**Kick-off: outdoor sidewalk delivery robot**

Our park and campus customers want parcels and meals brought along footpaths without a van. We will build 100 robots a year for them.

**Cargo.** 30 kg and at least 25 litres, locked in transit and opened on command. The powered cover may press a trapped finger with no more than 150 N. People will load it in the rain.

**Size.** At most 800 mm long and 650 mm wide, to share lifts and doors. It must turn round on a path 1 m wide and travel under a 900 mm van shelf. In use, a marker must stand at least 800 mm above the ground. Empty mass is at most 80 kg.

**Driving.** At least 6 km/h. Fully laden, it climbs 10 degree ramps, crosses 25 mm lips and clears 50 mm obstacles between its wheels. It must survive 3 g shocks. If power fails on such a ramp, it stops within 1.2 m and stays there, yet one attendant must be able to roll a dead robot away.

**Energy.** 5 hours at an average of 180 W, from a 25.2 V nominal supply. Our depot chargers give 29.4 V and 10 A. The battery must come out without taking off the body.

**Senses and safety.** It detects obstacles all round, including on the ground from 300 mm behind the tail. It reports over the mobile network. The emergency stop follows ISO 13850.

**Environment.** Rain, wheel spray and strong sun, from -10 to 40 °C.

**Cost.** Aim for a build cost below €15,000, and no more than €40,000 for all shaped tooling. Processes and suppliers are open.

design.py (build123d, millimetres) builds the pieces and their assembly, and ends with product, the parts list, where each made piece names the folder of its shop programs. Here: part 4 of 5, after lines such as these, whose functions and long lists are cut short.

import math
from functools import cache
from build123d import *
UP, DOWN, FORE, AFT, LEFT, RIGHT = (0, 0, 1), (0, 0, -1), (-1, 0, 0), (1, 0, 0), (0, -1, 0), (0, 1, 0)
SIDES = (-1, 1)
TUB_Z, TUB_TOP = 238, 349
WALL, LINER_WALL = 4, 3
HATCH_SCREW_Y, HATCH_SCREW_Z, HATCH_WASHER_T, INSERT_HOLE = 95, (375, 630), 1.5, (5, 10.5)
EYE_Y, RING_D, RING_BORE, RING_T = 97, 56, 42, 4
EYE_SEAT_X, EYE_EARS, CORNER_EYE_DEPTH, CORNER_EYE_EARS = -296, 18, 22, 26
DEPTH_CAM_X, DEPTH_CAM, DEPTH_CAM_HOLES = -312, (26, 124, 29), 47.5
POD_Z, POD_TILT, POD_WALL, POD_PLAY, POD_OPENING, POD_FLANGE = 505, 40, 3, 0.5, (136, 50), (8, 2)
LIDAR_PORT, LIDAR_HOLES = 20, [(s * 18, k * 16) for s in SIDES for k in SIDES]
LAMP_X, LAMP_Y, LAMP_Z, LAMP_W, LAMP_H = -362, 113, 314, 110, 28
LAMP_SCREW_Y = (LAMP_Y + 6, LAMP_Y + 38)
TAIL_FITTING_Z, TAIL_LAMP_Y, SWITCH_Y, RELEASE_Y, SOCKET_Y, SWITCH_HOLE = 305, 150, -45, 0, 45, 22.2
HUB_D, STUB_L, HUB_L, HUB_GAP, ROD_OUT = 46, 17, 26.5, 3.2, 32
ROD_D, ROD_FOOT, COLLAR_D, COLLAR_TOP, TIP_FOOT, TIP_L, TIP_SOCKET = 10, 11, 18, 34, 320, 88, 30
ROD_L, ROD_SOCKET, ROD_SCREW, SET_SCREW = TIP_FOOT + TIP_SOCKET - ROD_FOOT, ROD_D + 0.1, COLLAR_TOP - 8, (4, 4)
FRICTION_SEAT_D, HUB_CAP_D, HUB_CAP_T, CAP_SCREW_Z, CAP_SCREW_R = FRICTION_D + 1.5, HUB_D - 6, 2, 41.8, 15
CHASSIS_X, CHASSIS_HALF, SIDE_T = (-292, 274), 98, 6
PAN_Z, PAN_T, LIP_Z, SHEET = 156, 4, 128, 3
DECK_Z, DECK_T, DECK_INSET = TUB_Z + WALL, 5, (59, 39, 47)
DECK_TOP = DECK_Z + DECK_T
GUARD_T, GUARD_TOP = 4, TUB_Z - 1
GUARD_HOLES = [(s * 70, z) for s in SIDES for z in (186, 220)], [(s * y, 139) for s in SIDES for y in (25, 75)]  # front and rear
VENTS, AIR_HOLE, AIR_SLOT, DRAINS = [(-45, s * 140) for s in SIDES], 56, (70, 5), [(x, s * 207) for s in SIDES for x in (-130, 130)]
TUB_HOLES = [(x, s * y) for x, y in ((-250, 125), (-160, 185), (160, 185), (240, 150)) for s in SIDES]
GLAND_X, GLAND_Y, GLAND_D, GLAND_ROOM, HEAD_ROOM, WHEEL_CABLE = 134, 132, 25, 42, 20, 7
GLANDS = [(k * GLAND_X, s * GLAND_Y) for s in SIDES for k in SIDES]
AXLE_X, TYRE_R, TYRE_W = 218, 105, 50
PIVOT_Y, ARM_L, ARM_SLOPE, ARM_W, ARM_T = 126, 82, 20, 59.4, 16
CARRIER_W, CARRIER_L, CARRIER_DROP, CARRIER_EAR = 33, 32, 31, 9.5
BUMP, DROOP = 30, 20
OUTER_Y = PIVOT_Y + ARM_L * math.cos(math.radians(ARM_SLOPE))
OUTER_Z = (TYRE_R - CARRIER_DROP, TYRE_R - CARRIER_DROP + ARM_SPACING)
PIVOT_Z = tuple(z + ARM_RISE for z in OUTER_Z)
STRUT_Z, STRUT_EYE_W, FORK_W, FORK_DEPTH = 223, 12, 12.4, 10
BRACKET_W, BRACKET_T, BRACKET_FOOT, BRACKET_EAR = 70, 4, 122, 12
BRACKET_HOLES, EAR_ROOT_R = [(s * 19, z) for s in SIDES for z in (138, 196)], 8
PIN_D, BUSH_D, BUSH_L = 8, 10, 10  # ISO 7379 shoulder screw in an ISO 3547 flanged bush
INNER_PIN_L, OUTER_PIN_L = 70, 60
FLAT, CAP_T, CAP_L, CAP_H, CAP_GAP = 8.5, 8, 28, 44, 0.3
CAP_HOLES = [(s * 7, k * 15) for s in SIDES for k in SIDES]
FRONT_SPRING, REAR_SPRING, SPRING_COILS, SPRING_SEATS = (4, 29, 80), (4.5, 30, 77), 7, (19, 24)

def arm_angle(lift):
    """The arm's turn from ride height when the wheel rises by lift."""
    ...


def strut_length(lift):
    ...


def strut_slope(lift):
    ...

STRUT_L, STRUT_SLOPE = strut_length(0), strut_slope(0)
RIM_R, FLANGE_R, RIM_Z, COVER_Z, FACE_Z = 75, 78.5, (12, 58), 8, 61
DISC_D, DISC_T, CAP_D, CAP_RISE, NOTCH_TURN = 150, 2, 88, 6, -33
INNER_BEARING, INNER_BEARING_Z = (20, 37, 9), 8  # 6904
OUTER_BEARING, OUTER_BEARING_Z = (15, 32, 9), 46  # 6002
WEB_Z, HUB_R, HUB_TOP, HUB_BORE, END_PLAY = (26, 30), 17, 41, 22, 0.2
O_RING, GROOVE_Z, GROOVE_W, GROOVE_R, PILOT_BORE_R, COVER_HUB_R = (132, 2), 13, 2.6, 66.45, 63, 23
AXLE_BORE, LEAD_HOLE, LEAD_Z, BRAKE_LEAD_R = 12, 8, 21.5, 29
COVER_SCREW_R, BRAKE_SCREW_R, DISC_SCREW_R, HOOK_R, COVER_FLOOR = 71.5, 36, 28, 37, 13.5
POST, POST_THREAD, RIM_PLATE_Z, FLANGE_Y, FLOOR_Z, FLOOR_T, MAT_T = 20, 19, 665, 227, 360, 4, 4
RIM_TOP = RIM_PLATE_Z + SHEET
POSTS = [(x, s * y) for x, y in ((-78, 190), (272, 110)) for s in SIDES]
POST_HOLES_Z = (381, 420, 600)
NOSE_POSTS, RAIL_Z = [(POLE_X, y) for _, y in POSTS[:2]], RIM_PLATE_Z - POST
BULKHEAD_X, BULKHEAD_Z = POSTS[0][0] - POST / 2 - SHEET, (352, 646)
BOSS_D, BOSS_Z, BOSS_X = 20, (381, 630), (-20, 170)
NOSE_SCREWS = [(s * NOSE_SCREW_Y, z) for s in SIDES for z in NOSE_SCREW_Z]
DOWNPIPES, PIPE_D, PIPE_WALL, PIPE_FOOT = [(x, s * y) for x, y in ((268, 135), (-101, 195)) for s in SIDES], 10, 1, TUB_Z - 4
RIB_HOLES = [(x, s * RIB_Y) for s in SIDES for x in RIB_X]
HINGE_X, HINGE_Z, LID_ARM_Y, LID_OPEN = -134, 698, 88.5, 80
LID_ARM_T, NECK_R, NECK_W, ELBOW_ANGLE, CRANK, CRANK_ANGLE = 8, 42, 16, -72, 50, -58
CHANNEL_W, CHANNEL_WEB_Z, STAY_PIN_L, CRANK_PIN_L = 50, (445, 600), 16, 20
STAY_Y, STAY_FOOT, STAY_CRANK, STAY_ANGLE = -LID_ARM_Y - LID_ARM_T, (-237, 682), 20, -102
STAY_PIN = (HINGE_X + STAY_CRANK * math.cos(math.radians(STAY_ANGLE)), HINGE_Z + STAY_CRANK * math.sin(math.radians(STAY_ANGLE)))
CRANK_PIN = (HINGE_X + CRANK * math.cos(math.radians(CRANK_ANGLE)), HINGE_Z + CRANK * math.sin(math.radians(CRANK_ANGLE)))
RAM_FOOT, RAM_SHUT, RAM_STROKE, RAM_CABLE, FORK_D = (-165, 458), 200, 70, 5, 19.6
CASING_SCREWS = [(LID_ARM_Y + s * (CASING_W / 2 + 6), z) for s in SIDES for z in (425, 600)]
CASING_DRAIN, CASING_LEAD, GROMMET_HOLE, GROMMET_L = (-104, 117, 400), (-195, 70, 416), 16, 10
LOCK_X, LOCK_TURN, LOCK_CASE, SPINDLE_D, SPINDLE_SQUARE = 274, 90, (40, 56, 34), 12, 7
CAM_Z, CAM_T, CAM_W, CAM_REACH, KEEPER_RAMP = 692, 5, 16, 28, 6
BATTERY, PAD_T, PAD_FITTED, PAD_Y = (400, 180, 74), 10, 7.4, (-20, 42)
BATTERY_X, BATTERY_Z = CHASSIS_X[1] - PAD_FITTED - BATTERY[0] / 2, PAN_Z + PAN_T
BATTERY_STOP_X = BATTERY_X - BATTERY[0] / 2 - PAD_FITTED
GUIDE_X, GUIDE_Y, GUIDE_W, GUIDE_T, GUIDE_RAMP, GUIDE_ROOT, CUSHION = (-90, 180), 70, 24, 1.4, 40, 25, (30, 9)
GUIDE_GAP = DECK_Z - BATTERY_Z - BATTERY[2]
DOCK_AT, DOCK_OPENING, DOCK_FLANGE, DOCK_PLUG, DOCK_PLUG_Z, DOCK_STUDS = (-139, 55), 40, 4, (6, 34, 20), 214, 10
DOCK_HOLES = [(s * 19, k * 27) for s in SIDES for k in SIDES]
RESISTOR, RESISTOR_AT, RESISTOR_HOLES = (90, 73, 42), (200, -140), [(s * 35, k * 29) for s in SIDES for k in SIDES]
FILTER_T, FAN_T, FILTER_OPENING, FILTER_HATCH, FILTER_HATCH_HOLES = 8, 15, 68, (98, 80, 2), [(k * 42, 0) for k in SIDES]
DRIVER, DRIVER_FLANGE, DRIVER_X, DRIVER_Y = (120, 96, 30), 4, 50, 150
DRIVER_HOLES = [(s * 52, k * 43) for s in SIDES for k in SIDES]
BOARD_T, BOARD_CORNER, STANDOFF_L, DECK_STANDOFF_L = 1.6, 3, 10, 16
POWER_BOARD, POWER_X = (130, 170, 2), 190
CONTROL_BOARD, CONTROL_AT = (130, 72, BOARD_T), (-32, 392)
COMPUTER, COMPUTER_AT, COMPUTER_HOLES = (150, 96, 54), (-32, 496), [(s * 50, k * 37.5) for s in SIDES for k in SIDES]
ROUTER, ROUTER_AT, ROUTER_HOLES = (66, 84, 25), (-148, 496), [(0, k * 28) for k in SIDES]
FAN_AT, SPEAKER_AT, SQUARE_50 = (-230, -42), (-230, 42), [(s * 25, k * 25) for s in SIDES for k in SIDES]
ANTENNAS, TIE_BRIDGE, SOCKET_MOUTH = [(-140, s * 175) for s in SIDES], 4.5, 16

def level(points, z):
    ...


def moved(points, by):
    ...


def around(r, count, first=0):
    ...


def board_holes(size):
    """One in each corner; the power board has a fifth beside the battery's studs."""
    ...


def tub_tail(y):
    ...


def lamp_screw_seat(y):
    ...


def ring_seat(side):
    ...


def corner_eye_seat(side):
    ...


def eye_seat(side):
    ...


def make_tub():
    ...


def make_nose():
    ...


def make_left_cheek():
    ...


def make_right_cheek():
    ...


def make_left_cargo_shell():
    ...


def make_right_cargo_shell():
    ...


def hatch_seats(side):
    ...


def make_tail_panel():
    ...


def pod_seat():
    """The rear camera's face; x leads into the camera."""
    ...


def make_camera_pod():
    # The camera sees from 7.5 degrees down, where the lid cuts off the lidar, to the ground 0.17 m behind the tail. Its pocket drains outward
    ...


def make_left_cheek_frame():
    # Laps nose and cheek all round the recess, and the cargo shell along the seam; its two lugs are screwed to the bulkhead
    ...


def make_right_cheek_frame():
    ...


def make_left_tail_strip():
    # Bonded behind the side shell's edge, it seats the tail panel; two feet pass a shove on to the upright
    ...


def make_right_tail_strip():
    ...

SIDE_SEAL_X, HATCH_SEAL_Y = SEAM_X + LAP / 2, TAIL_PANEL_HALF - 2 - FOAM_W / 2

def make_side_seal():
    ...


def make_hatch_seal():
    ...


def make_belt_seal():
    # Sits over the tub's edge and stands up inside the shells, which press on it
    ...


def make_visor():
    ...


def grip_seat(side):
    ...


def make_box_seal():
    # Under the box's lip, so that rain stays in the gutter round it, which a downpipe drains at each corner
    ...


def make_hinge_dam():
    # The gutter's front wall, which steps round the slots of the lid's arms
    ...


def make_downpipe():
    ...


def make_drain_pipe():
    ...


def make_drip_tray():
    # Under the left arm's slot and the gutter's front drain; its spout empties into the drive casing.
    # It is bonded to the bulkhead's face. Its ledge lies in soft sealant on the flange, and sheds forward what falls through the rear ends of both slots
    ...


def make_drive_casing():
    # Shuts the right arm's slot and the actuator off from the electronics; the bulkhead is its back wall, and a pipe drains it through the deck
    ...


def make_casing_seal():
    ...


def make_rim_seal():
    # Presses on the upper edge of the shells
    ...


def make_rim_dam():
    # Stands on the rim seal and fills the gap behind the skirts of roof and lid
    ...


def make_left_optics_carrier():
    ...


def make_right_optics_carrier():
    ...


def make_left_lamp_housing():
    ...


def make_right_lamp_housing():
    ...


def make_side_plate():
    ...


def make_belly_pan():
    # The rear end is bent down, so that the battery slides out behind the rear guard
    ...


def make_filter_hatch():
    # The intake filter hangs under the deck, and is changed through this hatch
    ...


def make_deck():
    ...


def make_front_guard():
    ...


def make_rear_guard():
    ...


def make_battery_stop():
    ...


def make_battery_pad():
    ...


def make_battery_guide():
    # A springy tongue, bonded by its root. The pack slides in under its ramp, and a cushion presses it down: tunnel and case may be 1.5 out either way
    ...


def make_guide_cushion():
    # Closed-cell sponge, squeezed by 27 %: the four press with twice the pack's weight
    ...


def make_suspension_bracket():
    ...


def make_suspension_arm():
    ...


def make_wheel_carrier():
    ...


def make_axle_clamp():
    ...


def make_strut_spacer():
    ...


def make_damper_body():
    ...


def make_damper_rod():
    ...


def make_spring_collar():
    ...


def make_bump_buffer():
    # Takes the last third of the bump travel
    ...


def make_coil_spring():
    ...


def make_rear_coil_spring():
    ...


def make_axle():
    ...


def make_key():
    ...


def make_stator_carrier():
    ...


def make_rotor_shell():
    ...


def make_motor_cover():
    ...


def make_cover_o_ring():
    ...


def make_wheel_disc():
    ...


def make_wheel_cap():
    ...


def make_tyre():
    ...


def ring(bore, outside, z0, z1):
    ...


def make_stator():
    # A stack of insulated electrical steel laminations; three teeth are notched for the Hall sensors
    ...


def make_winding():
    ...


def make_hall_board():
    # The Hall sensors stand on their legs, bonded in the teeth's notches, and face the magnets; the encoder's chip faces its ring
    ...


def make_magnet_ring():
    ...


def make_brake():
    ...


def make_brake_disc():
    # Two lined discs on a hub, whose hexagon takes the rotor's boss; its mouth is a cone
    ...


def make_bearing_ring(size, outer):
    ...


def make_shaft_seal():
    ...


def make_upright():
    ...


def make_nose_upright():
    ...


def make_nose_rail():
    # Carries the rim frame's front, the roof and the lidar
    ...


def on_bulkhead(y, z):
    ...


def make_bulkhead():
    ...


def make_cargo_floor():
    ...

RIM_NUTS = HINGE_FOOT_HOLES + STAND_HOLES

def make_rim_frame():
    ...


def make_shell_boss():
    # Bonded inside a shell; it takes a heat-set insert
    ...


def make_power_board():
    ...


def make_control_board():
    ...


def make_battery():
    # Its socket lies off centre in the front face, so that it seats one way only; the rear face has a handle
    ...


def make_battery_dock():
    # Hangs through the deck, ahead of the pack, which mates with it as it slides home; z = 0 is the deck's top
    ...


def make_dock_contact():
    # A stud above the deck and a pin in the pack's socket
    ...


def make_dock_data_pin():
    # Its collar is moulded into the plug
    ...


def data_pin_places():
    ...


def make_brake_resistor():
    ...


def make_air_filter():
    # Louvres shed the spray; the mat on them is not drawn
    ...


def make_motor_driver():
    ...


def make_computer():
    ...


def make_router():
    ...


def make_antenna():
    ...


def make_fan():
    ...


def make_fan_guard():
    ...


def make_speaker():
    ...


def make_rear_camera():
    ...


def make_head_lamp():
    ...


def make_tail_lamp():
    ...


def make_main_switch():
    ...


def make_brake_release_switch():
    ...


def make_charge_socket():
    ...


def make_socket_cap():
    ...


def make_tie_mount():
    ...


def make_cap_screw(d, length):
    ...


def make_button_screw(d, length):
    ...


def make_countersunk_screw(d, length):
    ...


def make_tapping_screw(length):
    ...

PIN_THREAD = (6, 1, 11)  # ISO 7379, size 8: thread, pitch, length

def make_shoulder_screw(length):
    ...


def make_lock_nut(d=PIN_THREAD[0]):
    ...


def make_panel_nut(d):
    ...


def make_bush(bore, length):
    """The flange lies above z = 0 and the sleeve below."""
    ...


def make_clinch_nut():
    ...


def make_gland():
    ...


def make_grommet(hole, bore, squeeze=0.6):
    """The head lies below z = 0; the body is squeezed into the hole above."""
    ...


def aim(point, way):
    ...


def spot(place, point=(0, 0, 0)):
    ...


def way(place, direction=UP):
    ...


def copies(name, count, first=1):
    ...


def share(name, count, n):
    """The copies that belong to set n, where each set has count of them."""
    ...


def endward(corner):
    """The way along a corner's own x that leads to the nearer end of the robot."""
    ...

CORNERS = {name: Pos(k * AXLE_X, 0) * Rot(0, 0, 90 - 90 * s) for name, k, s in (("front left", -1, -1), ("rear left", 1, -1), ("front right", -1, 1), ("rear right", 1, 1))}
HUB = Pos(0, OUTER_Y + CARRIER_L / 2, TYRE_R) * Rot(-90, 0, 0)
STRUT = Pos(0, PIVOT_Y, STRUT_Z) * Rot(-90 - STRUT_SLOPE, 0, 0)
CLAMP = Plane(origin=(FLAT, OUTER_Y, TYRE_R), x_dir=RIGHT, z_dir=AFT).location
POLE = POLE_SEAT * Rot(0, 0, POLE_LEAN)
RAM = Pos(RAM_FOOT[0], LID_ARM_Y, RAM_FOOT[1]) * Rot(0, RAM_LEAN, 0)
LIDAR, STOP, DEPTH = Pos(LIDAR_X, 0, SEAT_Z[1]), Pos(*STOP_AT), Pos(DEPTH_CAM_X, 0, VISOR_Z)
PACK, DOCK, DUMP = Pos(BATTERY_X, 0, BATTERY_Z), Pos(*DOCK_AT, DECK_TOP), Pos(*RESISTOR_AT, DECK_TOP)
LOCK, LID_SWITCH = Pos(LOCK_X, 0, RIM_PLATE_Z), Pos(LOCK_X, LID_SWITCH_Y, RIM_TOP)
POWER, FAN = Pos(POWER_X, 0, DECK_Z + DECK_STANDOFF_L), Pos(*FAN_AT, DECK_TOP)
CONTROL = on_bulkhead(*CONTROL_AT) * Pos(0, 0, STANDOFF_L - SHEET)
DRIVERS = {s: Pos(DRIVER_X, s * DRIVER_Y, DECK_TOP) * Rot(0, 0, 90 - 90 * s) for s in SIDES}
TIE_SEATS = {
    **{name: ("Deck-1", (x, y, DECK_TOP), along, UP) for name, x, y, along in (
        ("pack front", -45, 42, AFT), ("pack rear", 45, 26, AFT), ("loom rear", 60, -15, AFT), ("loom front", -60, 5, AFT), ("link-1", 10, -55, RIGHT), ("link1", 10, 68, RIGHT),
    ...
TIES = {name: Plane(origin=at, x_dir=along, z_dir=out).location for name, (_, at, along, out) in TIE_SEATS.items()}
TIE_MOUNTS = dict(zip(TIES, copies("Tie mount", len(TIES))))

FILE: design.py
def pieces():
    def made(name, material, finish, **more):
        return name, {"folder": name.lower().replace(" ", "_"), "material": material, "finish": finish, **more}

    def unit(name, what, finish, material, grams, **more):
        return name, {"bought": what, "finish": finish, "material": material, "grams": grams, **more}

    def thread(d, pitch, starts, run, male=False):
        return [{"male": male, "d": d, "pitch": pitch, "from": p, "to": [a + b for a, b in zip(p, run)]} for p in starts]

    def shoulder(name, length, grams):
        size, pitch, run = PIN_THREAD
        return unit(name, f"shoulder screw ISO 7379 {PIN_D} x {length}, class 12.9, zinc flake", "zinc steel", "alloy steel 42CrMo4", grams,
                    threads=thread(size, pitch, [(0, 0, -length)], (0, 0, -run), True))

    steel, sheet, bar, strong, inox = "mild steel S235", "aluminium 5052-H32", "aluminium 6061-T6", "aluminium 7075-T6", "stainless steel 304"
    black, white, plastic, alloy = "#161616 paint", "#f2f2f0 paint", "black plastic", "aluminium"
    motor = "frameless outer-rotor brushless motor kit 24 V 150 W, 122 x 24, 8 N m, 24 N m peak, with Hall sensors and 4096-count encoder"
    brake = "spring-applied twin-disc brake 24 V 7 W, 10 N m, 83.5 x 22"
    damper = "coil-over damper, 110 between 8 mm eyes, 24 stroke, with end buffers"
    ram = "self-locking linear actuator 24 V 30 W, pushes 500 N, 70 stroke, 13 mm/s, with anti-trap clutch (pulls 50 N), limit switches, potentiometer and suppression capacitors, IP66"
    stay = "friction gas spring 6/15, 160 N, holds anywhere by 40 N, 30 stroke, 126 between 8 mm eyes, damped both ways, stainless"
    lock = "quarter-turn lock with gear motor 24 V 7 W, 1.5 N m, holds 1500 N, with driver, hand knob and position contact, IP65"
    dock = "floating blind-mate battery connector 60 V 80 A, IP67 mated, with M6 studs and nuts, and two data pins on a lead"
    lidar, stop = "360 degree lidar scanner, 16 channels, PoE 8 W, IP67", "emergency stop button 16 mm, latching, two NC contacts 30 V 2 A, IP65"
    barrel = lambda d: thread(d, 1, [(0, 0, 0)], (0, 0, -12), True)
    return dict([
        *[made(n, steel, black) for n in ("Deck", "Side plate", "Belly pan", "Battery stop")], made("Suspension bracket", "structural steel S355", black),
        *[made(n, sheet, black) for n in ("Front guard", "Rear guard", "Rim frame", "Camera plate", "Filter hatch")],
        *[made(n, sheet, alloy) for n in ("Bulkhead", "Cargo floor", "Lidar stand", "Left drive bracket", "Right drive bracket")],
        *[made(n, bar, "#1b1b1b anodised aluminium") for n in ("Suspension arm", "Wheel carrier", "Strut spacer", "Rotor shell", "Motor cover")],
        *[made(n, bar, alloy) for n in ("Upright", "Nose upright", "Nose rail", "Downpipe", "Drain pipe", "Lidar seat", "Stator carrier", "Lid insert", "Lid spacer")],
        *[made(n, strong, "#1b1b1b anodised aluminium") for n in ("Lid arm", "Axle clamp")], *[made(n, inox, inox) for n in ("Hinge bracket", "Lock cam")],
        *[made(n, "ASA", "#f2f2f0 plastic") for n in ("Nose", "Left cheek", "Right cheek", "Left cargo shell", "Right cargo shell", "Tail panel")],
        *[made(n, "ASA", "#161616 plastic") for n in ("Tub", "Roof", "Lid", "Lid liner")],
        *[made(n, "PA12", black) for n in ("Left lamp housing", "Right lamp housing", "Camera pod")],
        *[made(n, "PA12", "#4a4744 plastic") for n in ("Shell boss", "Box grip", "Drip tray", "Drive casing", "Lid keeper")],
        made("Battery guide", "PA12", "#4a4744 plastic", flexible=True),
        *[made(f"{hand} {n}", "PA12", "#4a4744 plastic") for n in ("optics carrier", "roof rib") for hand in ("Left", "Right")],
        *[made(f"{hand} {n}", "PA12", "#f2f2f0 plastic") for n in ("cheek frame", "tail strip") for hand in ("Left", "Right")],
        *[made(n, "PA12", white) for n in ("Wheel cap", "Pole hub cap", "Pole tip")], made("Stop collar", "PA12", "#f2c200 paint"),
        *[made(n, "foam", "black rubber") for n in ("Lid seal", "Rim seal", "Rim dam", "Seam seal", "Side seal", "Hatch seal", "Box seal", "Hinge dam",
                                                    "Lidar gasket", "Casing seal", "Cargo mat", "Battery pad", "Guide cushion")],
        made("Friction washer", "rubber EPDM", "black rubber"), made("Pole gasket", "foam", "#f2f2f0 rubber"),
        made("Axle", "stainless steel 303", "stainless steel"), made("Wheel disc", sheet, "#d8d9db paint"), made("Visor", "PC", "clear"),
        made("Cargo box", "HDPE", "light grey plastic"), made("Pole stub", bar, white), made("Pole hub", bar, white), made("Pole rod", strong, white),
        *[made(n, "spring steel", "zinc steel") for n in ("Coil spring", "Rear coil spring")],
        unit("Stator", motor, "steel", "steel", 700), unit("Stator winding", motor, "copper", "copper", 380), unit("Hall board", motor, "green plastic", "FR4", 6),
        unit("Magnet ring", motor, "nickel", "steel", 470), unit("Encoder ring", "magnetic encoder ring 94 x 110, 128 poles", "dark grey plastic", "ferrite", 10),
        unit("Brake", brake, "blackened steel", "steel", 480, threads=thread(4, 0.7, level(around(BRAKE_SCREW_R, 3, 30), WEB_Z[1]), (0, 0, 9))),
        unit("Brake disc", brake, "#6b5a48 plastic", "steel", 30),
        unit("Inboard bearing inner ring", "ball bearing 6904-2RS 20 x 37 x 9", "steel", "steel", 12),
        unit("Inboard bearing outer ring", "ball bearing 6904-2RS 20 x 37 x 9", "steel", "steel", 25),
        ("Outboard bearing inner ring", {"bought": "BEARING 6002"}), ("Outboard bearing outer ring", {"bought": "BEARING 6002"}),
        unit("Shaft seal", "radial lip seal 20 x 30 x 5", "black rubber", "rubber FKM", 4),
        unit("Axle grommet", "sealing grommet for a 12 bore and a 7 cable", "black rubber", "rubber EPDM", 2),
        ("Cover O-ring", {"bought": "ORING 132x2", "finish": "black rubber", "material": "rubber EPDM"}),
        unit("Key", "parallel key DIN 6885 A 6 x 6 x 12", "steel", "steel", 3),
        unit("Tyre", "solid scooter tyre 8.5 x 2", "#2a2a2a rubber", "rubber", 620),
        unit("Damper body", damper, black, alloy, 65, threads=thread(20, 1, [(0, 0, SPRING_SEATS[0] - 6)], (0, 0, 9), True)), unit("Damper rod", damper, "chrome", "steel", 55),
        unit("Bump buffer", damper, "#c9b36a rubber", "rubber", 2),
        unit("Spring collar", "preload collar M20 x 1", black, alloy, 5, threads=thread(20, 1, [(0, 0, 0)], (0, 0, -4))),
        unit("Bush", "flanged polymer bush 8 x 10 x 10", "dark grey plastic", "acetal (POM)", 0.6),
        unit("Pole bush", "flanged polymer bush 16 x 18 x 17", "dark grey plastic", "acetal (POM)", 1.6),
        unit("Lid bush", "plain polymer bush 8 x 10 x 8", "dark grey plastic", "acetal (POM)", 0.3),
        shoulder("Inner pivot screw", INNER_PIN_L, 35), shoulder("Outer pivot screw", OUTER_PIN_L, 31),
        shoulder("Channel pin", CHANNEL_W, 27), shoulder("Stay pin", STAY_PIN_L, 13), shoulder("Crank pin", CRANK_PIN_L, 15),
        unit("Actuator body", ram, "dark grey paint", alloy, 680), unit("Actuator rod", ram, alloy, alloy, 90),
        unit("Stay tube", stay, "stainless steel", inox, 45), unit("Stay rod", stay, "chrome", inox, 20),
        unit("Drain grommet", "sealing grommet for a 16 bore and a 10 tube", "black rubber", "rubber EPDM", 2),
        unit("Lead grommet", "split sealing grommet for a 16 bore and a 5 cable", "black rubber", "rubber EPDM", 3),
        unit("Lock case", lock, plastic, "PA6", 130, threads=thread(16, 1, [(0, 0, 0)], (0, 0, 12), True)),
        unit("Lock spindle", lock, "zinc steel", "steel", 60, threads=thread(5, 0.8, [(0, 0, CAM_Z + CAM_T - RIM_PLATE_Z)], (0, 0, -14))),
        unit("Lid switch", "reed switch M16, 30 V 0.5 A, IP67", plastic, "PA6", 10, threads=barrel(16)),
        ("Power board", {"folder": "power_board", "material": "FR4"}), ("Control board", {"folder": "control_board", "material": "FR4"}),
        unit("Battery", "lithium-ion battery pack 25.2 V 60 Ah, cased, with BMS protection, fuel gauge on CAN, thermistor, 50 A fuse, blind-mate socket and handle", "#1f4e9c plastic", "ABS", 7800),
        unit("Battery dock", dock, plastic, "PA6", 70), unit("Dock contact", dock, "copper", "copper", 25), unit("Dock data pin", dock, "brass", "brass", 0.3),
        unit("Brake resistor", "aluminium-housed brake resistor 1.5 ohm 200 W, five times that for 5 s, with thermal cut-out", "#b8973a anodised aluminium", alloy, 420),
        unit("Motor driver", "two-channel brushless servo driver 24 V, 15 A a channel, 30 A peak, CAN, with supply current limit, two safe-torque-off inputs, and a brake supply input that is led through to the motors", black, alloy, 450),
        unit("Computer", "embedded GPU computer 9 to 36 V 40 W, with PoE, GMSL, CAN and speaker output", "dark grey paint", alloy, 1300, threads=thread(4, 0.7, level(COMPUTER_HOLES, 0), (0, 0, 7))),
        unit("Router", "LTE router with GNSS receiver 9 to 30 V 5 W", alloy, alloy, 140, threads=thread(4, 0.7, level(ROUTER_HOLES, 0), (0, 0, 7))),
        unit("Antenna", "adhesive LTE and GNSS puck antenna with SMA lead", plastic, "ABS", 40),
        unit("Fan guard", "finger guard 60 x 60", "zinc steel", "steel", 14), unit("Air filter", "louvred fan filter 60 x 60 with mat, IP54", plastic, "ABS", 12),
        unit("Belt seal", "self-adhesive EPDM sponge edge profile 8 x 15, 2.1 m", "black rubber", "foam", 50),
        unit("Lid adhesive", "elastic one-part polyurethane adhesive, 26 ml", "black rubber", "rubber PU", 31),
        unit("Fan", "brushless fan 60 x 15, 12 V 1.5 W", plastic, "PBT", 40), unit("Speaker", "weatherproof speaker 62 mm, 8 ohm 5 W", plastic, "ABS", 110),
        unit("Lidar", lidar, alloy, alloy, 340, threads=thread(3, 0.5, level(LIDAR_HOLES, 0), (0, 0, 7))), unit("Lidar window", lidar, "#0d4a78 plastic", "PC", 30),
        *[unit(n, what, "#262626 paint", alloy, 115, threads=thread(4, 0.7, [(DEPTH_CAM[0], s * DEPTH_CAM_HOLES, 0) for s in SIDES], (-7, 0, 0))) for n, what in (
            ("Depth camera", "stereo depth camera with IMU 124 x 29 x 26, USB 5 V 3 W"), ("Rear camera", "GMSL stereo depth camera 124 x 29 x 26, 90 x 65 degrees, 3 W, IP65"))],
        unit("Front camera", "GMSL camera, 100 degree lens, 1 W", black, alloy, 40), unit("Corner camera", "GMSL camera, wide lens with hood, 1 W", "chrome", alloy, 60),
        unit("Ring lamp", "LED ring lamp 56 x 42, 12 V 1 W", "white plastic", "PC", 6), unit("Head lamp", "sealed COB LED bar 88 x 6, 12 V 2 W", "#e3c65a plastic", alloy, 6),
        unit("Tail lamp", "red LED marker lamp 16 mm, 24 V 0.5 W, IP67", "#b3121b plastic", "PC", 12, threads=barrel(16)),
        unit("Emergency stop switch", stop, plastic, "PA6", 18, threads=barrel(16)), unit("Emergency stop button", stop, "#c0141e plastic", "PA6", 4),
        unit("Main switch", "rotary switch 22 mm, 48 V 20 A, IP66", plastic, "PA6", 60, threads=barrel(22)),
        unit("Brake release switch", "key switch 22 mm, 48 V 5 A, key withdrawn only when off, IP66", plastic, "PA6", 50, threads=barrel(22)),
        unit("Charge socket", "charge socket 22 mm with two sunk contacts and a pilot, 60 V 15 A, IP67", plastic, "PA6", 25, threads=barrel(22)),
        unit("Socket cap", "push-in sealing cap 16 with pull tab and strap", "black rubber", "rubber EPDM", 3),
        *[unit(n, f"panel nut M{d} x 1", plastic, "PA6", 1, threads=thread(d, 1, [(0, 0, 0)], (0, 0, -4))) for n, d in (("Small panel nut", 16), ("Large panel nut", 22))],
        unit("Cable gland", "split cable gland M25 x 1.5 with an insert for 7, IP66", plastic, "PA6", 20, threads=thread(GLAND_D, 1.5, [(0, 0, 0)], (0, 0, -8), True)),
        unit("Tie mount", "adhesive cable tie mount 19 x 19", plastic, "PA6", 1),
        *[(n, {"bought": f"{size} with nylon locking patch"}) for size, names in {
            "ISO7380 M3x6": ["Board screw"], "ISO4762 M3x20": ["Lidar screw"], "ISO7380 M4x6": ["Disc screw", "Depth camera screw", "Filter hatch screw"],
            "ISO7380 M4x8": ["Tub screw", "Driver screw", "Deck screw", "Speaker screw", "Computer screw", "Rim screw", "Channel screw", "Liner screw", "Rear camera screw"],
            "ISO7380 M4x12": ["Cover screw", "Brake screw", "Shell screw", "Nose screw", "Roof screw", "Filter screw"], "ISO7380 M4x16": ["Stand screw"],
            "ISO7380 M4x25": ["Lid screw"], "ISO4762 M4x35": ["Fan screw"], "ISO4026 M4x4": ["Pole set screw"], "ISO7380 M5x12": ["Frame screw", "Pole screw", "Cam screw"], "ISO4762 M5x50": ["Stub screw"],
            "ISO4762 M6x10": ["Bracket screw"], "ISO7380 M8x20": ["Upright screw"], "ISO7380 M8x40": ["Rail screw"], "ISO10642 M5x20": ["Clamp screw"]}.items() for n in names],
        *[(n, {"bought": size}) for n, size in {
            "Optics screw": "TAPPING 2.9x9.5", "Grip screw": "TAPPING 2.9x9.5", "Lamp screw": "TAPPING 2.9x13", "Casing screw": "TAPPING 2.9x13",
            "Filter nut": "ISO10511 M4", "Pivot nut": "ISO7040 M6", "Lid nut": "ISO7040 M6",
            "Clinch nut": "CLINCH M4", "Standoff": "STANDOFF M3x10", "Deck standoff": "STANDOFF M3x16", "Boss insert": "INSERT M4x8", "Lid magnet": "MAGNET 6x3"}.items()],
        unit("Pole stop pin", "hardened dowel pin ISO 8734 6 x 18, stainless C1", "stainless steel", "stainless steel 420", 4),
        ("Guard screw", {"bought": "ISO7380 M4x8 with nylon locking patch", "finish": black}),
        ("Hatch screw", {"bought": "ISO7380 M4x12 with tamper-proof pin and nylon locking patch", "finish": "stainless steel"}),
        unit("Hatch washer", "sealing washer 4 x 10 x 1.5", "black rubber", "rubber EPDM", 0.2),
        unit("Pole washer", "large washer 5.3 x 25 x 1.5, stainless A2", inox, inox, 5),
    ])


def pivot_nuts(n):
    """A corner's three inner nuts and its two outer ones, which are numbered after all twelve inner ones."""
    return share("Pivot nut", 3, n) + share("Pivot nut", 2, n + 6)


def corner_spring(n):
    return f"{'Coil spring' if n % 2 else 'Rear coil spring'}-{(n + 1) // 2}"


def corner_bodies(name, n):
    one = lambda *names: [f"{piece}-{n}" for piece in names]
    bushes, pins, nuts = share("Bush", 8, n), share("Outer pivot screw", 2, n), pivot_nuts(n)
    return {
        f"{name} lower arm": [f"Suspension arm-{2 * n - 1}", *bushes[:2], pins[0], nuts[3]],
        f"{name} upper arm": [f"Suspension arm-{2 * n}", *bushes[2:4], pins[1], nuts[4]],
        f"{name} carrier": [*one("Wheel carrier", "Axle clamp", "Axle", "Axle grommet", "Key", "Stator carrier", "Stator", "Stator winding", "Hall board", "Brake",
                                 "Inboard bearing inner ring", "Outboard bearing inner ring"), *bushes[4:], *share("Clamp screw", 4, n), *share("Brake screw", 3, n)],
        f"{name} wheel": [*one("Rotor shell", "Motor cover", "Magnet ring", "Encoder ring", "Brake disc", "Shaft seal", "Cover O-ring", "Tyre", "Wheel disc", "Wheel cap",
                               "Inboard bearing outer ring", "Outboard bearing outer ring"), *share("Cover screw", 6, n), *share("Disc screw", 3, n)],
        f"{name} damper": one("Damper body", "Spring collar"), f"{name} damper rod": one("Damper rod", "Bump buffer"),
    }


def corner_joints(name, c):
    hinge = lambda title, on, moves, y, z, **more: {"name": f"{name} {title}", "type": "hinge", "on": on, "moves": f"{name} {moves}", "at": spot(c, (0, y, z)), "axis": way(c, AFT), **more}
    travel = [arm_angle(lift) for lift in (-DROOP, BUMP)]
    swing = [STRUT_SLOPE - strut_slope(lift) for lift in (-DROOP, BUMP)]
    stroke = [strut_length(lift) - STRUT_L for lift in (BUMP, -DROOP)]
    return [
        hinge("suspension", "chassis", "lower arm", PIVOT_Y, PIVOT_Z[0], range=travel),
        hinge("upper pivot", "chassis", "upper arm", PIVOT_Y, PIVOT_Z[1], range=travel),
        hinge("carrier pivot", f"{name} lower arm", "carrier", OUTER_Y, OUTER_Z[0], range=[-travel[1], -travel[0]]),
        hinge("strut pivot", "chassis", "damper", PIVOT_Y, STRUT_Z, range=swing),
        {"name": f"{name} strut", "type": "slide", "on": f"{name} damper", "moves": f"{name} damper rod", "at": spot(c * STRUT), "axis": way(c * STRUT), "range": stroke},
        {"name": f"{name} wheel", "type": "hinge", "on": f"{name} carrier", "moves": f"{name} wheel", "at": spot(c * HUB, (0, 0, sum(RIM_Z) / 2)), "axis": LEFT},
    ]


def corner_joins(n):
    pairs = [("Axle grommet", "Axle", "press"), ("Stator carrier", "Axle", "press"), ("Stator", "Stator carrier", "glue"), ("Magnet ring", "Rotor shell", "glue"), ("Encoder ring", "Motor cover", "glue"),
             ("Inboard bearing outer ring", "Motor cover", "press"), ("Outboard bearing outer ring", "Rotor shell", "press"),
             ("Shaft seal", "Motor cover", "press"), ("Tyre", "Rotor shell", "press"), ("Wheel cap", "Wheel disc", "snap")]
    seats = [*[f"Suspension arm-{2 * n - 1}"] * 2, *[f"Suspension arm-{2 * n}"] * 2, *[f"Wheel carrier-{n}"] * 4]
    return [*[[f"{a}-{n}", f"{b}-{n}", how] for a, b, how in pairs], *[[bush, seat, "press"] for bush, seat in zip(share("Bush", 8, n), seats)]]


def put(names, source=None, travel=30):
    step = {"put": [names] if isinstance(names, str) else list(names)}
    return step | {"from": list(source), "travel": travel} if source else step


def group(name, steps, source, travel):
    return [{"group": name, "steps": steps}, put(f"@{name}", source, travel)]


def corner_order(name, c, n):
    out, inward, near, far = way(c, RIGHT), way(c, LEFT), way(c, AFT), way(c, FORE)
    end, middle = way(c, (endward(c), 0, 0)), way(c, (-endward(c), 0, 0))
    one = lambda *names: [f"{piece}-{n}" for piece in names]
    bushes, arms, nuts = share("Bush", 8, n), share("Suspension arm", 2, n), pivot_nuts(n)
    inner, outer, spacers = share("Inner pivot screw", 3, n), share("Outer pivot screw", 2, n), share("Strut spacer", 2, n)
    bushed = lambda piece, own: [put(piece), put(own[::2], far, 15), put(own[1::2], near, 15)]
    stator = [put(one("Stator carrier")), put(one("Stator", "Stator winding", "Hall board"), inward, 40), put(one("Brake", "Brake disc"), out),
              put(share("Brake screw", 3, n), inward)]
    rotor = [put(one("Rotor shell")), put(one("Outboard bearing inner ring", "Outboard bearing outer ring"), inward, 50), put(one("Magnet ring"), inward, 40), put(one("Tyre"), inward, 60)]
    cover = [put(one("Motor cover")), put(one("Inboard bearing inner ring", "Inboard bearing outer ring"), out), put(one("Shaft seal"), inward), put(one("Encoder ring", "Cover O-ring"), out)]
    # The cover slides on first. The rotor is let down against the magnets' pull on three studs through the cover's screw holes,
    # with the brake energised, so that its disc turns onto the boss.
    motor = [put(one("Axle")), put(one("Key"), near, 15), put(f"@{name} stator", out, 50), put(f"@{name} cover", inward, 60), put(one("Axle grommet"), inward), put(f"@{name} rotor", out, 60),
             put(share("Cover screw", 6, n), inward), put(one("Wheel disc"), out), put(share("Disc screw", 3, n), out), put(one("Wheel cap"), out)]
    strut = [put(one("Damper body", "Damper rod", "Bump buffer")), put(corner_spring(n), way(c * STRUT, DOWN), 100), put(one("Spring collar"), way(c * STRUT, DOWN)),
             put(spacers[0], far), put(spacers[1], near)]
    carrier = [*bushed(one("Wheel carrier"), bushes[4:]), put(f"@{name} motor", out, 50), put(one("Axle clamp"), near), put(share("Clamp screw", 4, n), near)]
    return [
        put(one("Suspension bracket"), out, 150), put(share("Bracket screw", 4, n), out, 60),
        *group(f"{name} lower arm", bushed(arms[0], bushes[:2]), out, 60), *group(f"{name} upper arm", bushed(arms[1], bushes[2:4]), out, 60), put(inner[:2], end, 90),
        *group(f"{name} strut", strut, out, 120), put(inner[2], end, 90),
        *[{"group": f"{name} {title}", "steps": steps} for title, steps in (("stator", stator), ("rotor", rotor), ("cover", cover), ("motor", motor))],
        *group(f"{name} carrier", carrier, out, 60), put(outer, end, 75), put(nuts, middle, 15),
    ]


LID_FRAME = ["Lid liner-1", "Lid seal-1", "Lid insert-1", *copies("Lid arm", 2), *copies("Lid screw", 4), *copies("Liner screw", 4), *copies("Lid bush", 3)]


def order():
    tub, optics = [], []
    for n, s in enumerate(SIDES, 1):
        hand = ("Left", "Right")[n - 1]
        tub += [put(f"{hand} lamp housing-1", FORE, 40), *[put(screw, -lamp_screw_seat(s * y).z_dir, 20) for screw, y in zip(share("Lamp screw", 2, n), LAMP_SCREW_Y)]]
        steps = [put(f"{hand} optics carrier-1"), put(f"Ring lamp-{n}", ring_seat(s).z_dir), put(f"Front camera-{n}", AFT), put(share("Optics screw", 2, n), AFT),
                 put(f"Corner camera-{n}", -corner_eye_seat(s).z_dir), put(share("Optics screw", 2, n + 2), -corner_eye_seat(s).z_dir)]
        optics.append({"group": f"{hand} optics", "steps": steps})
    for fitting, nut, y in (("Tail lamp-1", "Small panel nut-1", -TAIL_LAMP_Y), ("Tail lamp-2", "Small panel nut-2", TAIL_LAMP_Y),
                            ("Main switch-1", "Large panel nut-1", SWITCH_Y), ("Charge socket-1", "Large panel nut-2", SOCKET_Y),
                            ("Brake release switch-1", "Large panel nut-3", RELEASE_Y)):
        tub += [put(fitting, tub_tail(y).z_dir, 40), put(nut, -tub_tail(y).z_dir, 32)]
    shells = []
    for n, (s, hand) in enumerate(zip(SIDES, ("Left", "Right")), 1):
        out, inward = (0, s, 0), (0, -s, 0)
        strip = [put(f"{hand} tail strip-1"), *[put(insert, seat.z_dir) for insert, seat in zip(share("Boss insert", 2, n + 6), hatch_seats(s))], put(f"Hatch seal-{n}", AFT)]
        shell = [put(f"{hand} cargo shell-1"), put(share("Shell boss", 4, n), inward), put(share("Boss insert", 4, n), inward), put(f"@{hand} strip", FORE)]
        shells += [{"group": f"{hand} strip", "steps": strip}, *group(f"{hand} shell", shell, out, 180), put(share("Shell screw", 4, n), inward, 150)]
    nose = [put("Nose-1"), put("@Left optics", AFT, 260), put("@Right optics", AFT, 260), put("Visor-1", FORE, 70), put("@depth camera", AFT, 60), put(copies("Optics screw", 4, 9), AFT),
            put("Left cheek frame-1", RIGHT, 60), put("Right cheek frame-1", LEFT, 60), put(share("Boss insert", 4, 3), AFT),
            put(["Left cheek-1", "Side seal-1"], LEFT), put(["Right cheek-1", "Side seal-2"], RIGHT)]
    bulkhead = [put("Bulkhead-1"), put(copies("Standoff", 4), AFT), put("Control board-1", FORE), put(copies("Board screw", 4, 6), FORE), put(["Computer-1", "Router-1"], FORE),
                put(copies("Computer screw", 6), AFT), put("Drip tray-1", UP, 50), put("@Left drive bracket", FORE, 60), put("@Right drive bracket", FORE, 60),
                put(copies("Channel screw", 4), AFT)]
    # The stay's rod is pinned to its arm with the lid open, where the stay is nearly at its full length
    stay = [put("Hinge bracket-1"), put(["Stay tube-1", "Stay rod-1"], UP, 40), put(copies("Lid spacer", 2, 5), UP), put("Channel pin-4", LEFT, 70), put("Lid nut-4", RIGHT)]
    casing = [put("Drive casing-1"), put("Casing seal-1", AFT), put(["Drain grommet-1", "Lead grommet-1"], DOWN)]
    hatch = [put("Tail panel-1"), put("Camera pod-1", AFT), put("Rear camera-1", way(pod_seat(), FORE)), put(copies("Rear camera screw", 2), way(pod_seat(), AFT))]
    lid = [put("Lid insert-1"), put(copies("Lid arm", 2), DOWN), put(copies("Lid screw", 4), DOWN), put(copies("Lid bush", 3), RIGHT, 15),
           put("Lid liner-1", DOWN, 70), put(copies("Liner screw", 4), DOWN, 70), put("Lid seal-1", DOWN, 50)]
    rim = [put("Rim frame-1"), put(copies("Clinch nut", len(RIM_NUTS)), DOWN), put([*copies("Antenna", 2), "Rim seal-1", "Box seal-1"], UP), put("Rim dam-1", UP), put("Hinge dam-1", UP),
           put(["Lock case-1", "Lock spindle-1"], DOWN, 40), put(["Small panel nut-4", "Lid switch-1"], UP, 40), put("Small panel nut-5", DOWN)]
    lidar = [put("Lidar stand-1"), put("Lidar seat-1", UP), put("Lidar gasket-1", UP), put(["Lidar-1", "Lidar window-1"], UP), put(copies("Lidar screw", 4), DOWN, 80)]
    roof = [put("Roof-1"), put("Stop collar-1", UP), put(["Emergency stop switch-1", "Emergency stop button-1"], UP, 40), put("Small panel nut-3", DOWN, 40),
            put(["Left roof rib-1", "Right roof rib-1"], DOWN, 50), put(share("Boss insert", 4, 5), DOWN)]
    keeper = [put("Lid keeper-1"), put("Lid magnet-1", DOWN), put("Lock cam-1", AFT)]
    box = [put("Cargo box-1"), put("Cargo mat-1", UP, 320),
           *[step for n, s in enumerate(SIDES, 1) for step in (put(f"Box grip-{n}", grip_seat(s).z_dir), put(share("Grip screw", 2, n), -grip_seat(s).z_dir))]]
    rod = way(POLE, RIGHT)
    mounts = lambda *on: [put(TIE_MOUNTS[name], out, 10) for name, (copy, _, _, out) in TIE_SEATS.items() if copy.startswith(on)]
    return [
        put("Deck-1"), put(copies("Side plate", 2), DOWN), put("Battery stop-1", DOWN, 140), put("Belly pan-1", DOWN, 140), put(copies("Deck standoff", 5), UP),
        *[step for n in range(1, 5) for step in ({"group": f"guide {n}", "steps": [put(f"Battery guide-{n}"), put(f"Guide cushion-{n}", UP)]},
                                                 {"put": [f"@guide {n}"], "path": [[0, 0, -20], [400, 0, 0]]})],
        put([*copies("Upright", 4), *copies("Nose upright", 2)], UP), put(copies("Upright screw", 6), DOWN), put("Tub-1", DOWN, 250), put(copies("Tub screw", 8), DOWN),
        put(copies("Cable gland", 4), DOWN), *tub, put("Socket cap-1", tub_tail(SOCKET_Y).z_dir), put("Belt seal-1", UP, 330),
        *[step for n, (name, c) in enumerate(CORNERS.items(), 1) for step in corner_order(name, c, n)],
        put("Front guard-1", FORE), put(copies("Guard screw", 4), FORE),
        put("Battery pad-1", AFT, 500), *mounts("Deck"), put(copies("Air filter", 2, 2), UP),
        put([*copies("Motor driver", 2), "Power board-1", "Battery dock-1", *copies("Dock contact", 2), *copies("Dock data pin", 2), "Brake resistor-1", "Fan-1", "Speaker-1"], UP, 60),
        put("Fan guard-1", UP),
        put([*copies("Driver screw", 8), *copies("Deck screw", 8), *copies("Filter screw", 8), *copies("Board screw", 5), *copies("Fan screw", 4), *copies("Speaker screw", 4)], UP),
        put("Air filter-1", DOWN, 100), put(copies("Filter nut", 4), DOWN, 100), put("Filter hatch-1", DOWN), put(copies("Filter hatch screw", 2), DOWN),
        *[{"group": f"{hand} drive bracket", "steps": [put(f"{hand} drive bracket-1"), put(share("Clinch nut", 2, n), FORE, 100)]} for n, hand in enumerate(("Left", "Right"), 5)],
        *mounts("Upright"), {"group": "bulkhead", "steps": bulkhead}, {"put": ["@bulkhead"], "path": [[-30, 0, 0], [0, 0, 330]]},
        put(copies("Frame screw", 4), FORE), *mounts("Bulkhead"), *group("floor", [put("Cargo floor-1"), *mounts("Cargo floor")], UP, 350),
        put(copies("Frame screw", 2, 5), AFT), put(copies("Frame screw", 2, 7), FORE), put(copies("Head lamp", 2), FORE),
        put("Nose rail-1", UP), *group("rim", rim + mounts("Rim frame"), UP, 60), put([*copies("Upright screw", 4, 7), *copies("Rail screw", 2)], UP, 50), *mounts("Nose rail"),
        *group("stay", stay, UP, 50), put(copies("Rim screw", 4), UP, 50),
        *group("lid frame", lid, UP, 70), put(copies("Lid spacer", 2), UP), put("Channel pin-1", RIGHT, 70), put("Channel pin-3", LEFT, 70), {"put": ["Stay pin-1"], "path": [[0, 55, 0], [0, 0, 60]]},
        put(["Actuator body-1", "Actuator rod-1"], way(RAM, DOWN), 45), put(copies("Lid spacer", 2, 3), DOWN), put(["Channel pin-2", "Crank pin-1"], RIGHT, 70),
        {"put": copies("Lid nut", 2), "path": [[0, -13, 0], [-60, 0, 0]]}, put("Lid nut-3", RIGHT), put("Lid nut-5", LEFT),
        {"put": ["Lid nut-6"], "path": [[0, -16, 0], [-80, 0, -60]]},
        {"group": "casing", "steps": casing}, {"put": ["@casing"], "path": [[0, 0, -13], [-220, 0, 0]]}, {"put": copies("Casing screw", 4), "path": [[45, 0, 0], [0, 220, 0]]},
        put("Drain pipe-1", DOWN, 190), put(copies("Downpipe", len(DOWNPIPES)), UP, 450),
        *optics, {"group": "depth camera", "steps": [put("Camera plate-1"), put("Depth camera-1", FORE), put(copies("Depth camera screw", 2), AFT)]},
        *group("lidar", lidar, UP, 80), put([*copies("Rim screw", 4, 5), *copies("Stand screw", 2)], UP),
        *group("roof", roof, UP, 140), *[{"put": share("Roof screw", 2, n), "path": [[0, 0, -35], [0, s * 150, 0]]} for n, s in enumerate(SIDES, 1)], put("Seam seal-1", UP, 50),
        *group("nose", nose, FORE, 280), put(copies("Nose screw", 4), AFT), *shells,
        *group("hatch", hatch, AFT, 60), put(copies("Hatch washer", 4), AFT),
        *[put(screw, seat.z_dir) for screw, seat in zip(copies("Hatch screw", 4), hatch_seats(-1) + hatch_seats(1))],
        *group("keeper", keeper, UP, 40), put("Cam screw-1", UP), put("Lid adhesive-1", UP), put("Lid-1", UP, 60),
        *group("pole stub", [put("Pole stub-1"), put("Pole gasket-1", RIGHT, 45)], LEFT, 50), put(copies("Stub screw", 2), LEFT, 70),
        put(["Pole stop pin-1", "Friction washer-1"], LEFT), *group("pole hub", [put("Pole hub-1"), put("Pole bush-1", LEFT)], LEFT, 30),
        put("Pole washer-1", LEFT), put("Pole screw-1", LEFT), put("Pole hub cap-1", LEFT), put("Pole set screw-2", way(POLE, LEFT)),
        put("Pole rod-1", rod), put("Pole set screw-1", LEFT), put("Pole tip-1", rod, 40),
        # With the lock turned and the lid swung open, the box drops in, as after every cleaning
        {"group": "box", "steps": box}, {"put": ["@box"], "path": [[16, 0, 310], [30, 0, 40], [300, 0, 0]]},
        put("Battery-1", AFT, 500), *group("battery door", [put("Rear guard-1"), put("Battery pad-2", FORE)], AFT, 90), put(copies("Guard screw", 4, 5), AFT),
    ]


if __name__ == "__main__":
    corners = list(CORNERS.values())
    hubs = [c * HUB for c in corners]
    wheels = [h * Rot(0, 0, NOTCH_TURN) for h in hubs]
    struts = [c * STRUT for c in corners]
    pivots = lambda c, width, y, heights: [c * aim((endward(c) * width / 2, y, z), (endward(c), 0, 0)) for z in heights]
    inner_pins = [pin for c in corners for pin in pivots(c, BRACKET_W, PIVOT_Y, (*PIVOT_Z, STRUT_Z))]
    outer_pins = [pin for c in corners for pin in pivots(c, ARM_W, OUTER_Y, OUTER_Z)]
    nuts_on = lambda pins, shoulder: [pin * aim((0, 0, -shoulder), DOWN) for pin in pins]
    bush_seats = [aim((k * w / 2, y, z), (k, 0, 0)) for w, y, heights in ((ARM_W, PIVOT_Y, PIVOT_Z), (CARRIER_W, OUTER_Y, OUTER_Z)) for z in heights for k in SIDES]
    boss_seats = [Plane(origin=(x, s * FLANGE_Y, z), x_dir=AFT, z_dir=(0, s, 0)).location for s in SIDES for x in BOSS_X for z in BOSS_Z]
    nose_seats, roof_seats = [aim((BULKHEAD_X, y, z), AFT) for y, z in NOSE_SCREWS], [aim(p, DOWN) for p in level(RIB_HOLES, RIM_TOP)]
    hatch_heads = [seat.location for s in SIDES for seat in hatch_seats(s)]
    spring_seats = [s * Pos(0, 0, SPRING_SEATS[0]) for s in struts]
    board_seats = [(place * Pos(*h), size[2]) for place, size in ((POWER, POWER_BOARD), (CONTROL, CONTROL_BOARD)) for h in board_holes(size)]
    left_hinge, lug = (aim((x, -LID_ARM_Y, z), RIGHT) for x, z in ((HINGE_X, HINGE_Z), STAY_PIN))
    left_channel, stay_foot = (aim((x, STAY_Y, z), LEFT) for x, z in ((HINGE_X, HINGE_Z), STAY_FOOT))
    right_hinge, crank, ram_foot = (aim((x, LID_ARM_Y, z), RIGHT) for x, z in ((HINGE_X, HINGE_Z), CRANK_PIN, RAM_FOOT))
    channel_pins = [eye * Pos(0, 0, CHANNEL_W / 2) for eye in (right_hinge, ram_foot, left_channel, stay_foot)]
    stay_pin, crank_pin = lug * Pos(0, 0, LID_ARM_T / 2), crank * Pos(0, 0, FORK_D / 2)
    guides = [Pos(x, s * GUIDE_Y, DECK_Z) for x in GUIDE_X for s in SIDES]
    filter_hatch = Pos(*FAN_AT, PAN_Z - FILTER_HATCH[2])
    camera_ears = [seat(s).location * aim((0, k * ears, -3), DOWN) for seat, ears in ((eye_seat, EYE_EARS), (corner_eye_seat, CORNER_EYE_EARS)) for s in SIDES for k in SIDES]
    tail_lamps = [tub_tail(s * TAIL_LAMP_Y).location for s in SIDES]
    switch, socket, release = (tub_tail(y).location for y in (SWITCH_Y, SOCKET_Y, RELEASE_Y))
    set_screw_tips = Pos(0, ROD_SCREW, ROD_OUT + ROD_D / 2), aim((0, -CAP_SCREW_R, CAP_SCREW_Z), LEFT)
    behind_panel = Pos(0, 0, -WALL - 0.05)
    m4x6, m4x8, m4x12, m5x12 = (make_button_screw(*size) for size in ((4, 6), (4, 8), (4, 12), (5, 12)))

    def each(piece, places):
        return [place * piece for place in places]

    assembly = Compound(children=[
        make_deck(),  # Deck-1
        *each(make_side_plate(), [Pos(0, s * (CHASSIS_HALF - SIDE_T / 2)) for s in SIDES]),  # Side plate
        make_belly_pan(),  # Belly pan-1
        filter_hatch * make_filter_hatch(),  # Filter hatch-1
        *each(m4x6, [filter_hatch * aim(p, DOWN) for p in level(FILTER_HATCH_HOLES, 0)]),  # Filter hatch screw
        Pos(CHASSIS_X[0] - GUARD_T, 0) * make_front_guard(),  # Front guard-1
        Pos(CHASSIS_X[1], 0) * make_rear_guard(),  # Rear guard-1
        *each(m4x8, [aim((x + k * GUARD_T, y, z), (k, 0, 0)) for x, k, points in zip(CHASSIS_X, SIDES, GUARD_HOLES) for y, z in points]),  # Guard screw
        *each(make_gland(), [aim(p, DOWN) for p in level(GLANDS, DECK_Z)]),  # Cable gland
        *each(make_suspension_bracket(), corners),  # Suspension bracket
        *each(make_cap_screw(6, 10), [c * aim((x, CHASSIS_HALF + BRACKET_T, z), RIGHT) for c in corners for x, z in BRACKET_HOLES]),  # Bracket screw
        *each(make_suspension_arm(), [c * Pos(0, PIVOT_Y, z) * Rot(-ARM_SLOPE, 0, 0) for c in corners for z in PIVOT_Z]),  # Suspension arm
        *each(make_bush(PIN_D, BUSH_L), [c * seat for c in corners for seat in bush_seats]),  # Bush
        *each(make_shoulder_screw(INNER_PIN_L), inner_pins),  # Inner pivot screw
        *each(make_shoulder_screw(OUTER_PIN_L), outer_pins),  # Outer pivot screw
        *each(make_lock_nut(), nuts_on(inner_pins, INNER_PIN_L) + nuts_on(outer_pins, OUTER_PIN_L)),  # Pivot nut
        *each(make_damper_body(), struts),  # Damper body
        *each(make_damper_rod(), struts),  # Damper rod
        *each(make_bump_buffer(), struts),  # Bump buffer
        *each(make_coil_spring(), spring_seats[::2]),  # Coil spring
        *each(make_rear_coil_spring(), spring_seats[1::2]),  # Rear coil spring
        *each(make_spring_collar(), spring_seats),  # Spring collar
        *each(make_strut_spacer(), [c * aim((k * (STRUT_EYE_W / 2 + 0.15), PIVOT_Y, STRUT_Z), (k, 0, 0)) for c in corners for k in SIDES]),  # Strut spacer
        *each(make_wheel_carrier(), [c * Pos(0, OUTER_Y, TYRE_R) for c in corners]),  # Wheel carrier
        *each(make_axle_clamp(), [c * CLAMP for c in corners]),  # Axle clamp
        *each(make_countersunk_screw(5, 20), [c * CLAMP * Pos(*p) for c in corners for p in level(CAP_HOLES, CAP_T)]),  # Clamp screw
        *each(make_axle(), hubs),  # Axle
        *each(make_grommet(AXLE_BORE, WHEEL_CABLE), [h * Pos(0, 0, -CARRIER_L) for h in hubs]),  # Axle grommet
        *each(make_key(), hubs),  # Key
        *each(make_stator_carrier(), hubs),  # Stator carrier
        *each(make_stator(), hubs),  # Stator
        *each(make_winding(), hubs),  # Stator winding
        *each(make_hall_board(), hubs),  # Hall board
        *each(make_brake(), hubs),  # Brake
        *each(m4x12, [h * aim(p, DOWN) for h in hubs for p in level(around(BRAKE_SCREW_R, 3, 30), WEB_Z[0])]),  # Brake screw
        *each(make_bearing_ring(INNER_BEARING, False), [h * Pos(0, 0, INNER_BEARING_Z) for h in hubs]),  # Inboard bearing inner ring
        *each(make_bearing_ring(INNER_BEARING, True), [h * Pos(0, 0, INNER_BEARING_Z) for h in hubs]),  # Inboard bearing outer ring
        *each(make_bearing_ring(OUTER_BEARING, False), [h * Pos(0, 0, OUTER_BEARING_Z) for h in hubs]),  # Outboard bearing inner ring
        *each(make_bearing_ring(OUTER_BEARING, True), [h * Pos(0, 0, OUTER_BEARING_Z) for h in hubs]),  # Outboard bearing outer ring
        *each(make_rotor_shell(), wheels),  # Rotor shell
        *each(make_magnet_ring(), wheels),  # Magnet ring
        *each(make_brake_disc(), wheels),  # Brake disc
        *each(make_motor_cover(), wheels),  # Motor cover
        *each(make_cover_o_ring(), [w * Pos(0, 0, GROOVE_Z + GROOVE_W / 2) for w in wheels]),  # Cover O-ring

        *each(ring(94, 110, COVER_FLOOR, COVER_FLOOR + 1), wheels),  # Encoder ring
        *each(make_shaft_seal(), [w * Pos(0, 0, 2.5) for w in wheels]),  # Shaft seal
        *each(m4x12, [w * aim(p, DOWN) for w in wheels for p in level(around(COVER_SCREW_R, 6), COVER_Z)]),  # Cover screw
        *each(make_tyre(), wheels),  # Tyre
        *each(make_wheel_disc(), wheels),  # Wheel disc
        *each(m4x6, [w * Pos(*p) for w in wheels for p in level(around(DISC_SCREW_R, 3), FACE_Z + DISC_T)]),  # Disc screw
        *each(make_wheel_cap(), wheels),  # Wheel cap
        Pos(BATTERY_STOP_X - PAN_T, 0) * make_battery_stop(),  # Battery stop-1
        *each(make_battery_pad(), [Pos(x, y, BATTERY_Z + BATTERY[2] / 2) for x, y in zip((BATTERY_STOP_X, CHASSIS_X[1] - PAD_T), PAD_Y)]),  # Battery pad
        PACK * make_battery(),  # Battery-1
        *each(make_battery_guide(), guides),  # Battery guide
        *each(make_guide_cushion(), [g * Pos(0, 0, (GUIDE_T - GUIDE_GAP - CUSHION[1]) / 2) for g in guides]),  # Guide cushion
        DOCK * make_battery_dock(),  # Battery dock-1
        *each(make_dock_contact(), [DOCK * Pos(0, s * DOCK_STUDS) for s in SIDES]),  # Dock contact
        *each(make_dock_data_pin(), [DOCK * place for place in data_pin_places()]),  # Dock data pin
        DUMP * make_brake_resistor(),  # Brake resistor-1
        *each(m4x8, [place * Pos(*p) for place, points, t in ((DOCK, DOCK_HOLES, DOCK_FLANGE), (DUMP, RESISTOR_HOLES, DRIVER_FLANGE)) for p in level(points, t)]),  # Deck screw
        *each(make_motor_driver(), DRIVERS.values()),  # Motor driver
        *each(m4x8, [d * Pos(*p) for d in DRIVERS.values() for p in level(DRIVER_HOLES, DRIVER_FLANGE)]),  # Driver screw
        POWER * make_power_board(),  # Power board-1
        CONTROL * make_control_board(),  # Control board-1
        *each(ring(3, 4.2, 0, DECK_STANDOFF_L), [seat * Pos(0, 0, -DECK_STANDOFF_L) for seat, _ in board_seats[:5]]),  # Deck standoff
        *each(ring(3, 4.2, 0, STANDOFF_L), [seat * Pos(0, 0, -STANDOFF_L) for seat, _ in board_seats[5:]]),  # Standoff
        *each(make_button_screw(3, 6), [seat * Pos(0, 0, t) for seat, t in board_seats]),  # Board screw
        *each(make_air_filter(), [Pos(*FAN_AT, DECK_Z - FILTER_T), *[Pos(*p) for p in level(VENTS, DECK_TOP)]]),  # Air filter
        *each(make_lock_nut(4), [aim(p, DOWN) for p in level(moved(SQUARE_50, FAN_AT), DECK_Z - FILTER_T)]),  # Filter nut
        *each(m4x12, [Pos(*p) for at in VENTS for p in level(moved(SQUARE_50, at), DECK_TOP + FILTER_T)]),  # Filter screw
        FAN * make_fan(),  # Fan-1
        FAN * Pos(0, 0, FAN_T) * make_fan_guard(),  # Fan guard-1
        *each(make_cap_screw(4, 35), [FAN * Pos(*p) for p in level(SQUARE_50, FAN_T + 1)]),  # Fan screw
        Pos(*SPEAKER_AT, DECK_TOP) * make_speaker(),  # Speaker-1
        *each(m4x8, [Pos(*p) for p in level(moved(SQUARE_50, SPEAKER_AT), DECK_TOP + 4)]),  # Speaker screw
        *each(make_tie_mount(), TIES.values()),  # Tie mount
        *each(make_upright(), [Pos(*p) for p in level(POSTS, DECK_TOP)]),  # Upright
        *each(make_nose_upright(), [Pos(*p) for p in level(NOSE_POSTS, DECK_TOP)]),  # Nose upright
        *each(make_button_screw(8, 20), [aim(p, out) for posts, z, out in ((POSTS + NOSE_POSTS, DECK_Z, DOWN), (POSTS, RIM_TOP, UP)) for p in level(posts, z)]),  # Upright screw
        make_nose_rail(),  # Nose rail-1
        *each(make_button_screw(8, 40), [Pos(*p) for p in level(NOSE_POSTS, RIM_TOP)]),  # Rail screw
        make_bulkhead(),  # Bulkhead-1
        *each(m5x12, [on_bulkhead(y, z) for _, y in POSTS[:2] for z in POST_HOLES_Z[1:]]),  # Frame screw
        make_cargo_floor(),  # Cargo floor-1
        *each(m5x12, [aim((x + k * (POST / 2 + FLOOR_T), y, POST_HOLES_Z[0]), (k, 0, 0)) for (x, y), k in zip(POSTS, (1, 1, -1, -1))]),  # Frame screw
        make_rim_frame(),  # Rim frame-1
        make_rim_seal(),  # Rim seal-1
        make_rim_dam(),  # Rim dam-1
        make_box_seal(),  # Box seal-1
        make_hinge_dam(),  # Hinge dam-1
        *each(make_downpipe(), [Pos(*p) for p in level(DOWNPIPES, PIPE_FOOT)]),  # Downpipe
        make_drip_tray(),  # Drip tray-1
        make_drive_casing(),  # Drive casing-1
        make_casing_seal(),  # Casing seal-1
        *each(make_tapping_screw(13), [aim((BULKHEAD_X + SHEET, y, z), AFT) for y, z in CASING_SCREWS]),  # Casing screw
        Pos(*CASING_DRAIN) * make_grommet(GROMMET_HOLE, PIPE_D - 0.4),  # Drain grommet-1
        Pos(*CASING_LEAD) * make_grommet(GROMMET_HOLE, RAM_CABLE, 0.9),  # Lead grommet-1
        Pos(*CASING_DRAIN[:2], PIPE_FOOT) * make_drain_pipe(),  # Drain pipe-1
        *each(make_clinch_nut(), [aim(p, DOWN) for p in level(RIM_NUTS, RIM_PLATE_Z)]),  # Clinch nut
        *each(m4x8, [Pos(*p) for p in level(RIM_NUTS, RIM_TOP + SHEET)]),  # Rim screw
        on_bulkhead(*COMPUTER_AT) * make_computer(),  # Computer-1
        on_bulkhead(*ROUTER_AT) * make_router(),  # Router-1
        *each(m4x8, [aim((BULKHEAD_X + SHEET, y, z), AFT) for y, z in moved(COMPUTER_HOLES, COMPUTER_AT) + moved(ROUTER_HOLES, ROUTER_AT)]),  # Computer screw
        *each(make_antenna(), [Pos(*p) for p in level(ANTENNAS, RIM_TOP)]),  # Antenna
        make_tub(),  # Tub-1
        make_belt_seal(),  # Belt seal-1
        *each(m4x8, [aim(p, DOWN) for p in level(TUB_HOLES, TUB_Z)]),  # Tub screw
        make_left_lamp_housing(),  # Left lamp housing-1
        make_right_lamp_housing(),  # Right lamp housing-1
        *each(make_head_lamp(), [Pos(LAMP_X - 0.5, s * LAMP_Y, LAMP_Z) for s in SIDES]),  # Head lamp
        *each(make_tapping_screw(13), [lamp_screw_seat(s * y).location * Rot(180, 0, 0) for s in SIDES for y in LAMP_SCREW_Y]),  # Lamp screw
        *each(make_tail_lamp(), tail_lamps),  # Tail lamp
        switch * make_main_switch(),  # Main switch-1
        release * make_brake_release_switch(),  # Brake release switch-1
        socket * make_charge_socket(),  # Charge socket-1
        socket * make_socket_cap(),  # Socket cap-1
        *each(make_panel_nut(16), [place * behind_panel for place in (*tail_lamps, STOP)] + [aim((LOCK_X, 0, RIM_TOP), DOWN), LID_SWITCH * Pos(0, 0, -SHEET)]),  # Small panel nut
        *each(make_panel_nut(22), [place * behind_panel for place in (switch, socket, release)]),  # Large panel nut
        make_nose(),  # Nose-1
        make_left_cheek(),  # Left cheek-1
        make_right_cheek(),  # Right cheek-1
        make_left_cheek_frame(),  # Left cheek frame-1
        make_right_cheek_frame(),  # Right cheek frame-1
        *each(make_side_seal(), [Pos(SIDE_SEAL_X, 0) * Rot(0, 0, 90 + 90 * s) for s in SIDES]),  # Side seal
        *each(m4x12, [seat * Pos(0, 0, SHEET) for seat in nose_seats]),  # Nose screw
        make_left_cargo_shell(),  # Left cargo shell-1
        make_right_cargo_shell(),  # Right cargo shell-1
        make_tail_panel(),  # Tail panel-1
        make_camera_pod(),  # Camera pod-1
        pod_seat() * make_rear_camera(),  # Rear camera-1
        *each(m4x8, [pod_seat() * aim((DEPTH_CAM[0] + POD_WALL, s * DEPTH_CAM_HOLES, 0), AFT) for s in SIDES]),  # Rear camera screw
        make_left_tail_strip(),  # Left tail strip-1
        make_right_tail_strip(),  # Right tail strip-1
        *each(make_hatch_seal(), [Pos(0, y) for y in (0, 2 * HATCH_SEAL_Y)]),  # Hatch seal
        *each(ring(4, 10, 0, HATCH_WASHER_T), hatch_heads),  # Hatch washer
        *each(m4x12, [head * Pos(0, 0, 0.85 * HATCH_WASHER_T) for head in hatch_heads]),  # Hatch screw
        *each(make_shell_boss(), boss_seats),  # Shell boss
        *each(ring(4, 5, -8, 0), [*[seat * Rot(180, 0, 0) for seat in boss_seats], *nose_seats, *[head * Pos(0, 0, -WALL) for head in hatch_heads], *roof_seats]),  # Boss insert
        *each(m4x12, [seat * aim((0, 0, -t), DOWN) for seat, t in zip(boss_seats, [FLOOR_T, SHEET] * 4)]),  # Shell screw
        make_visor(),  # Visor-1
        make_left_optics_carrier(),  # Left optics carrier-1
        make_right_optics_carrier(),  # Right optics carrier-1
        *each(ring(RING_BORE, RING_D, 0, RING_T), [ring_seat(s).location for s in SIDES]),  # Ring lamp
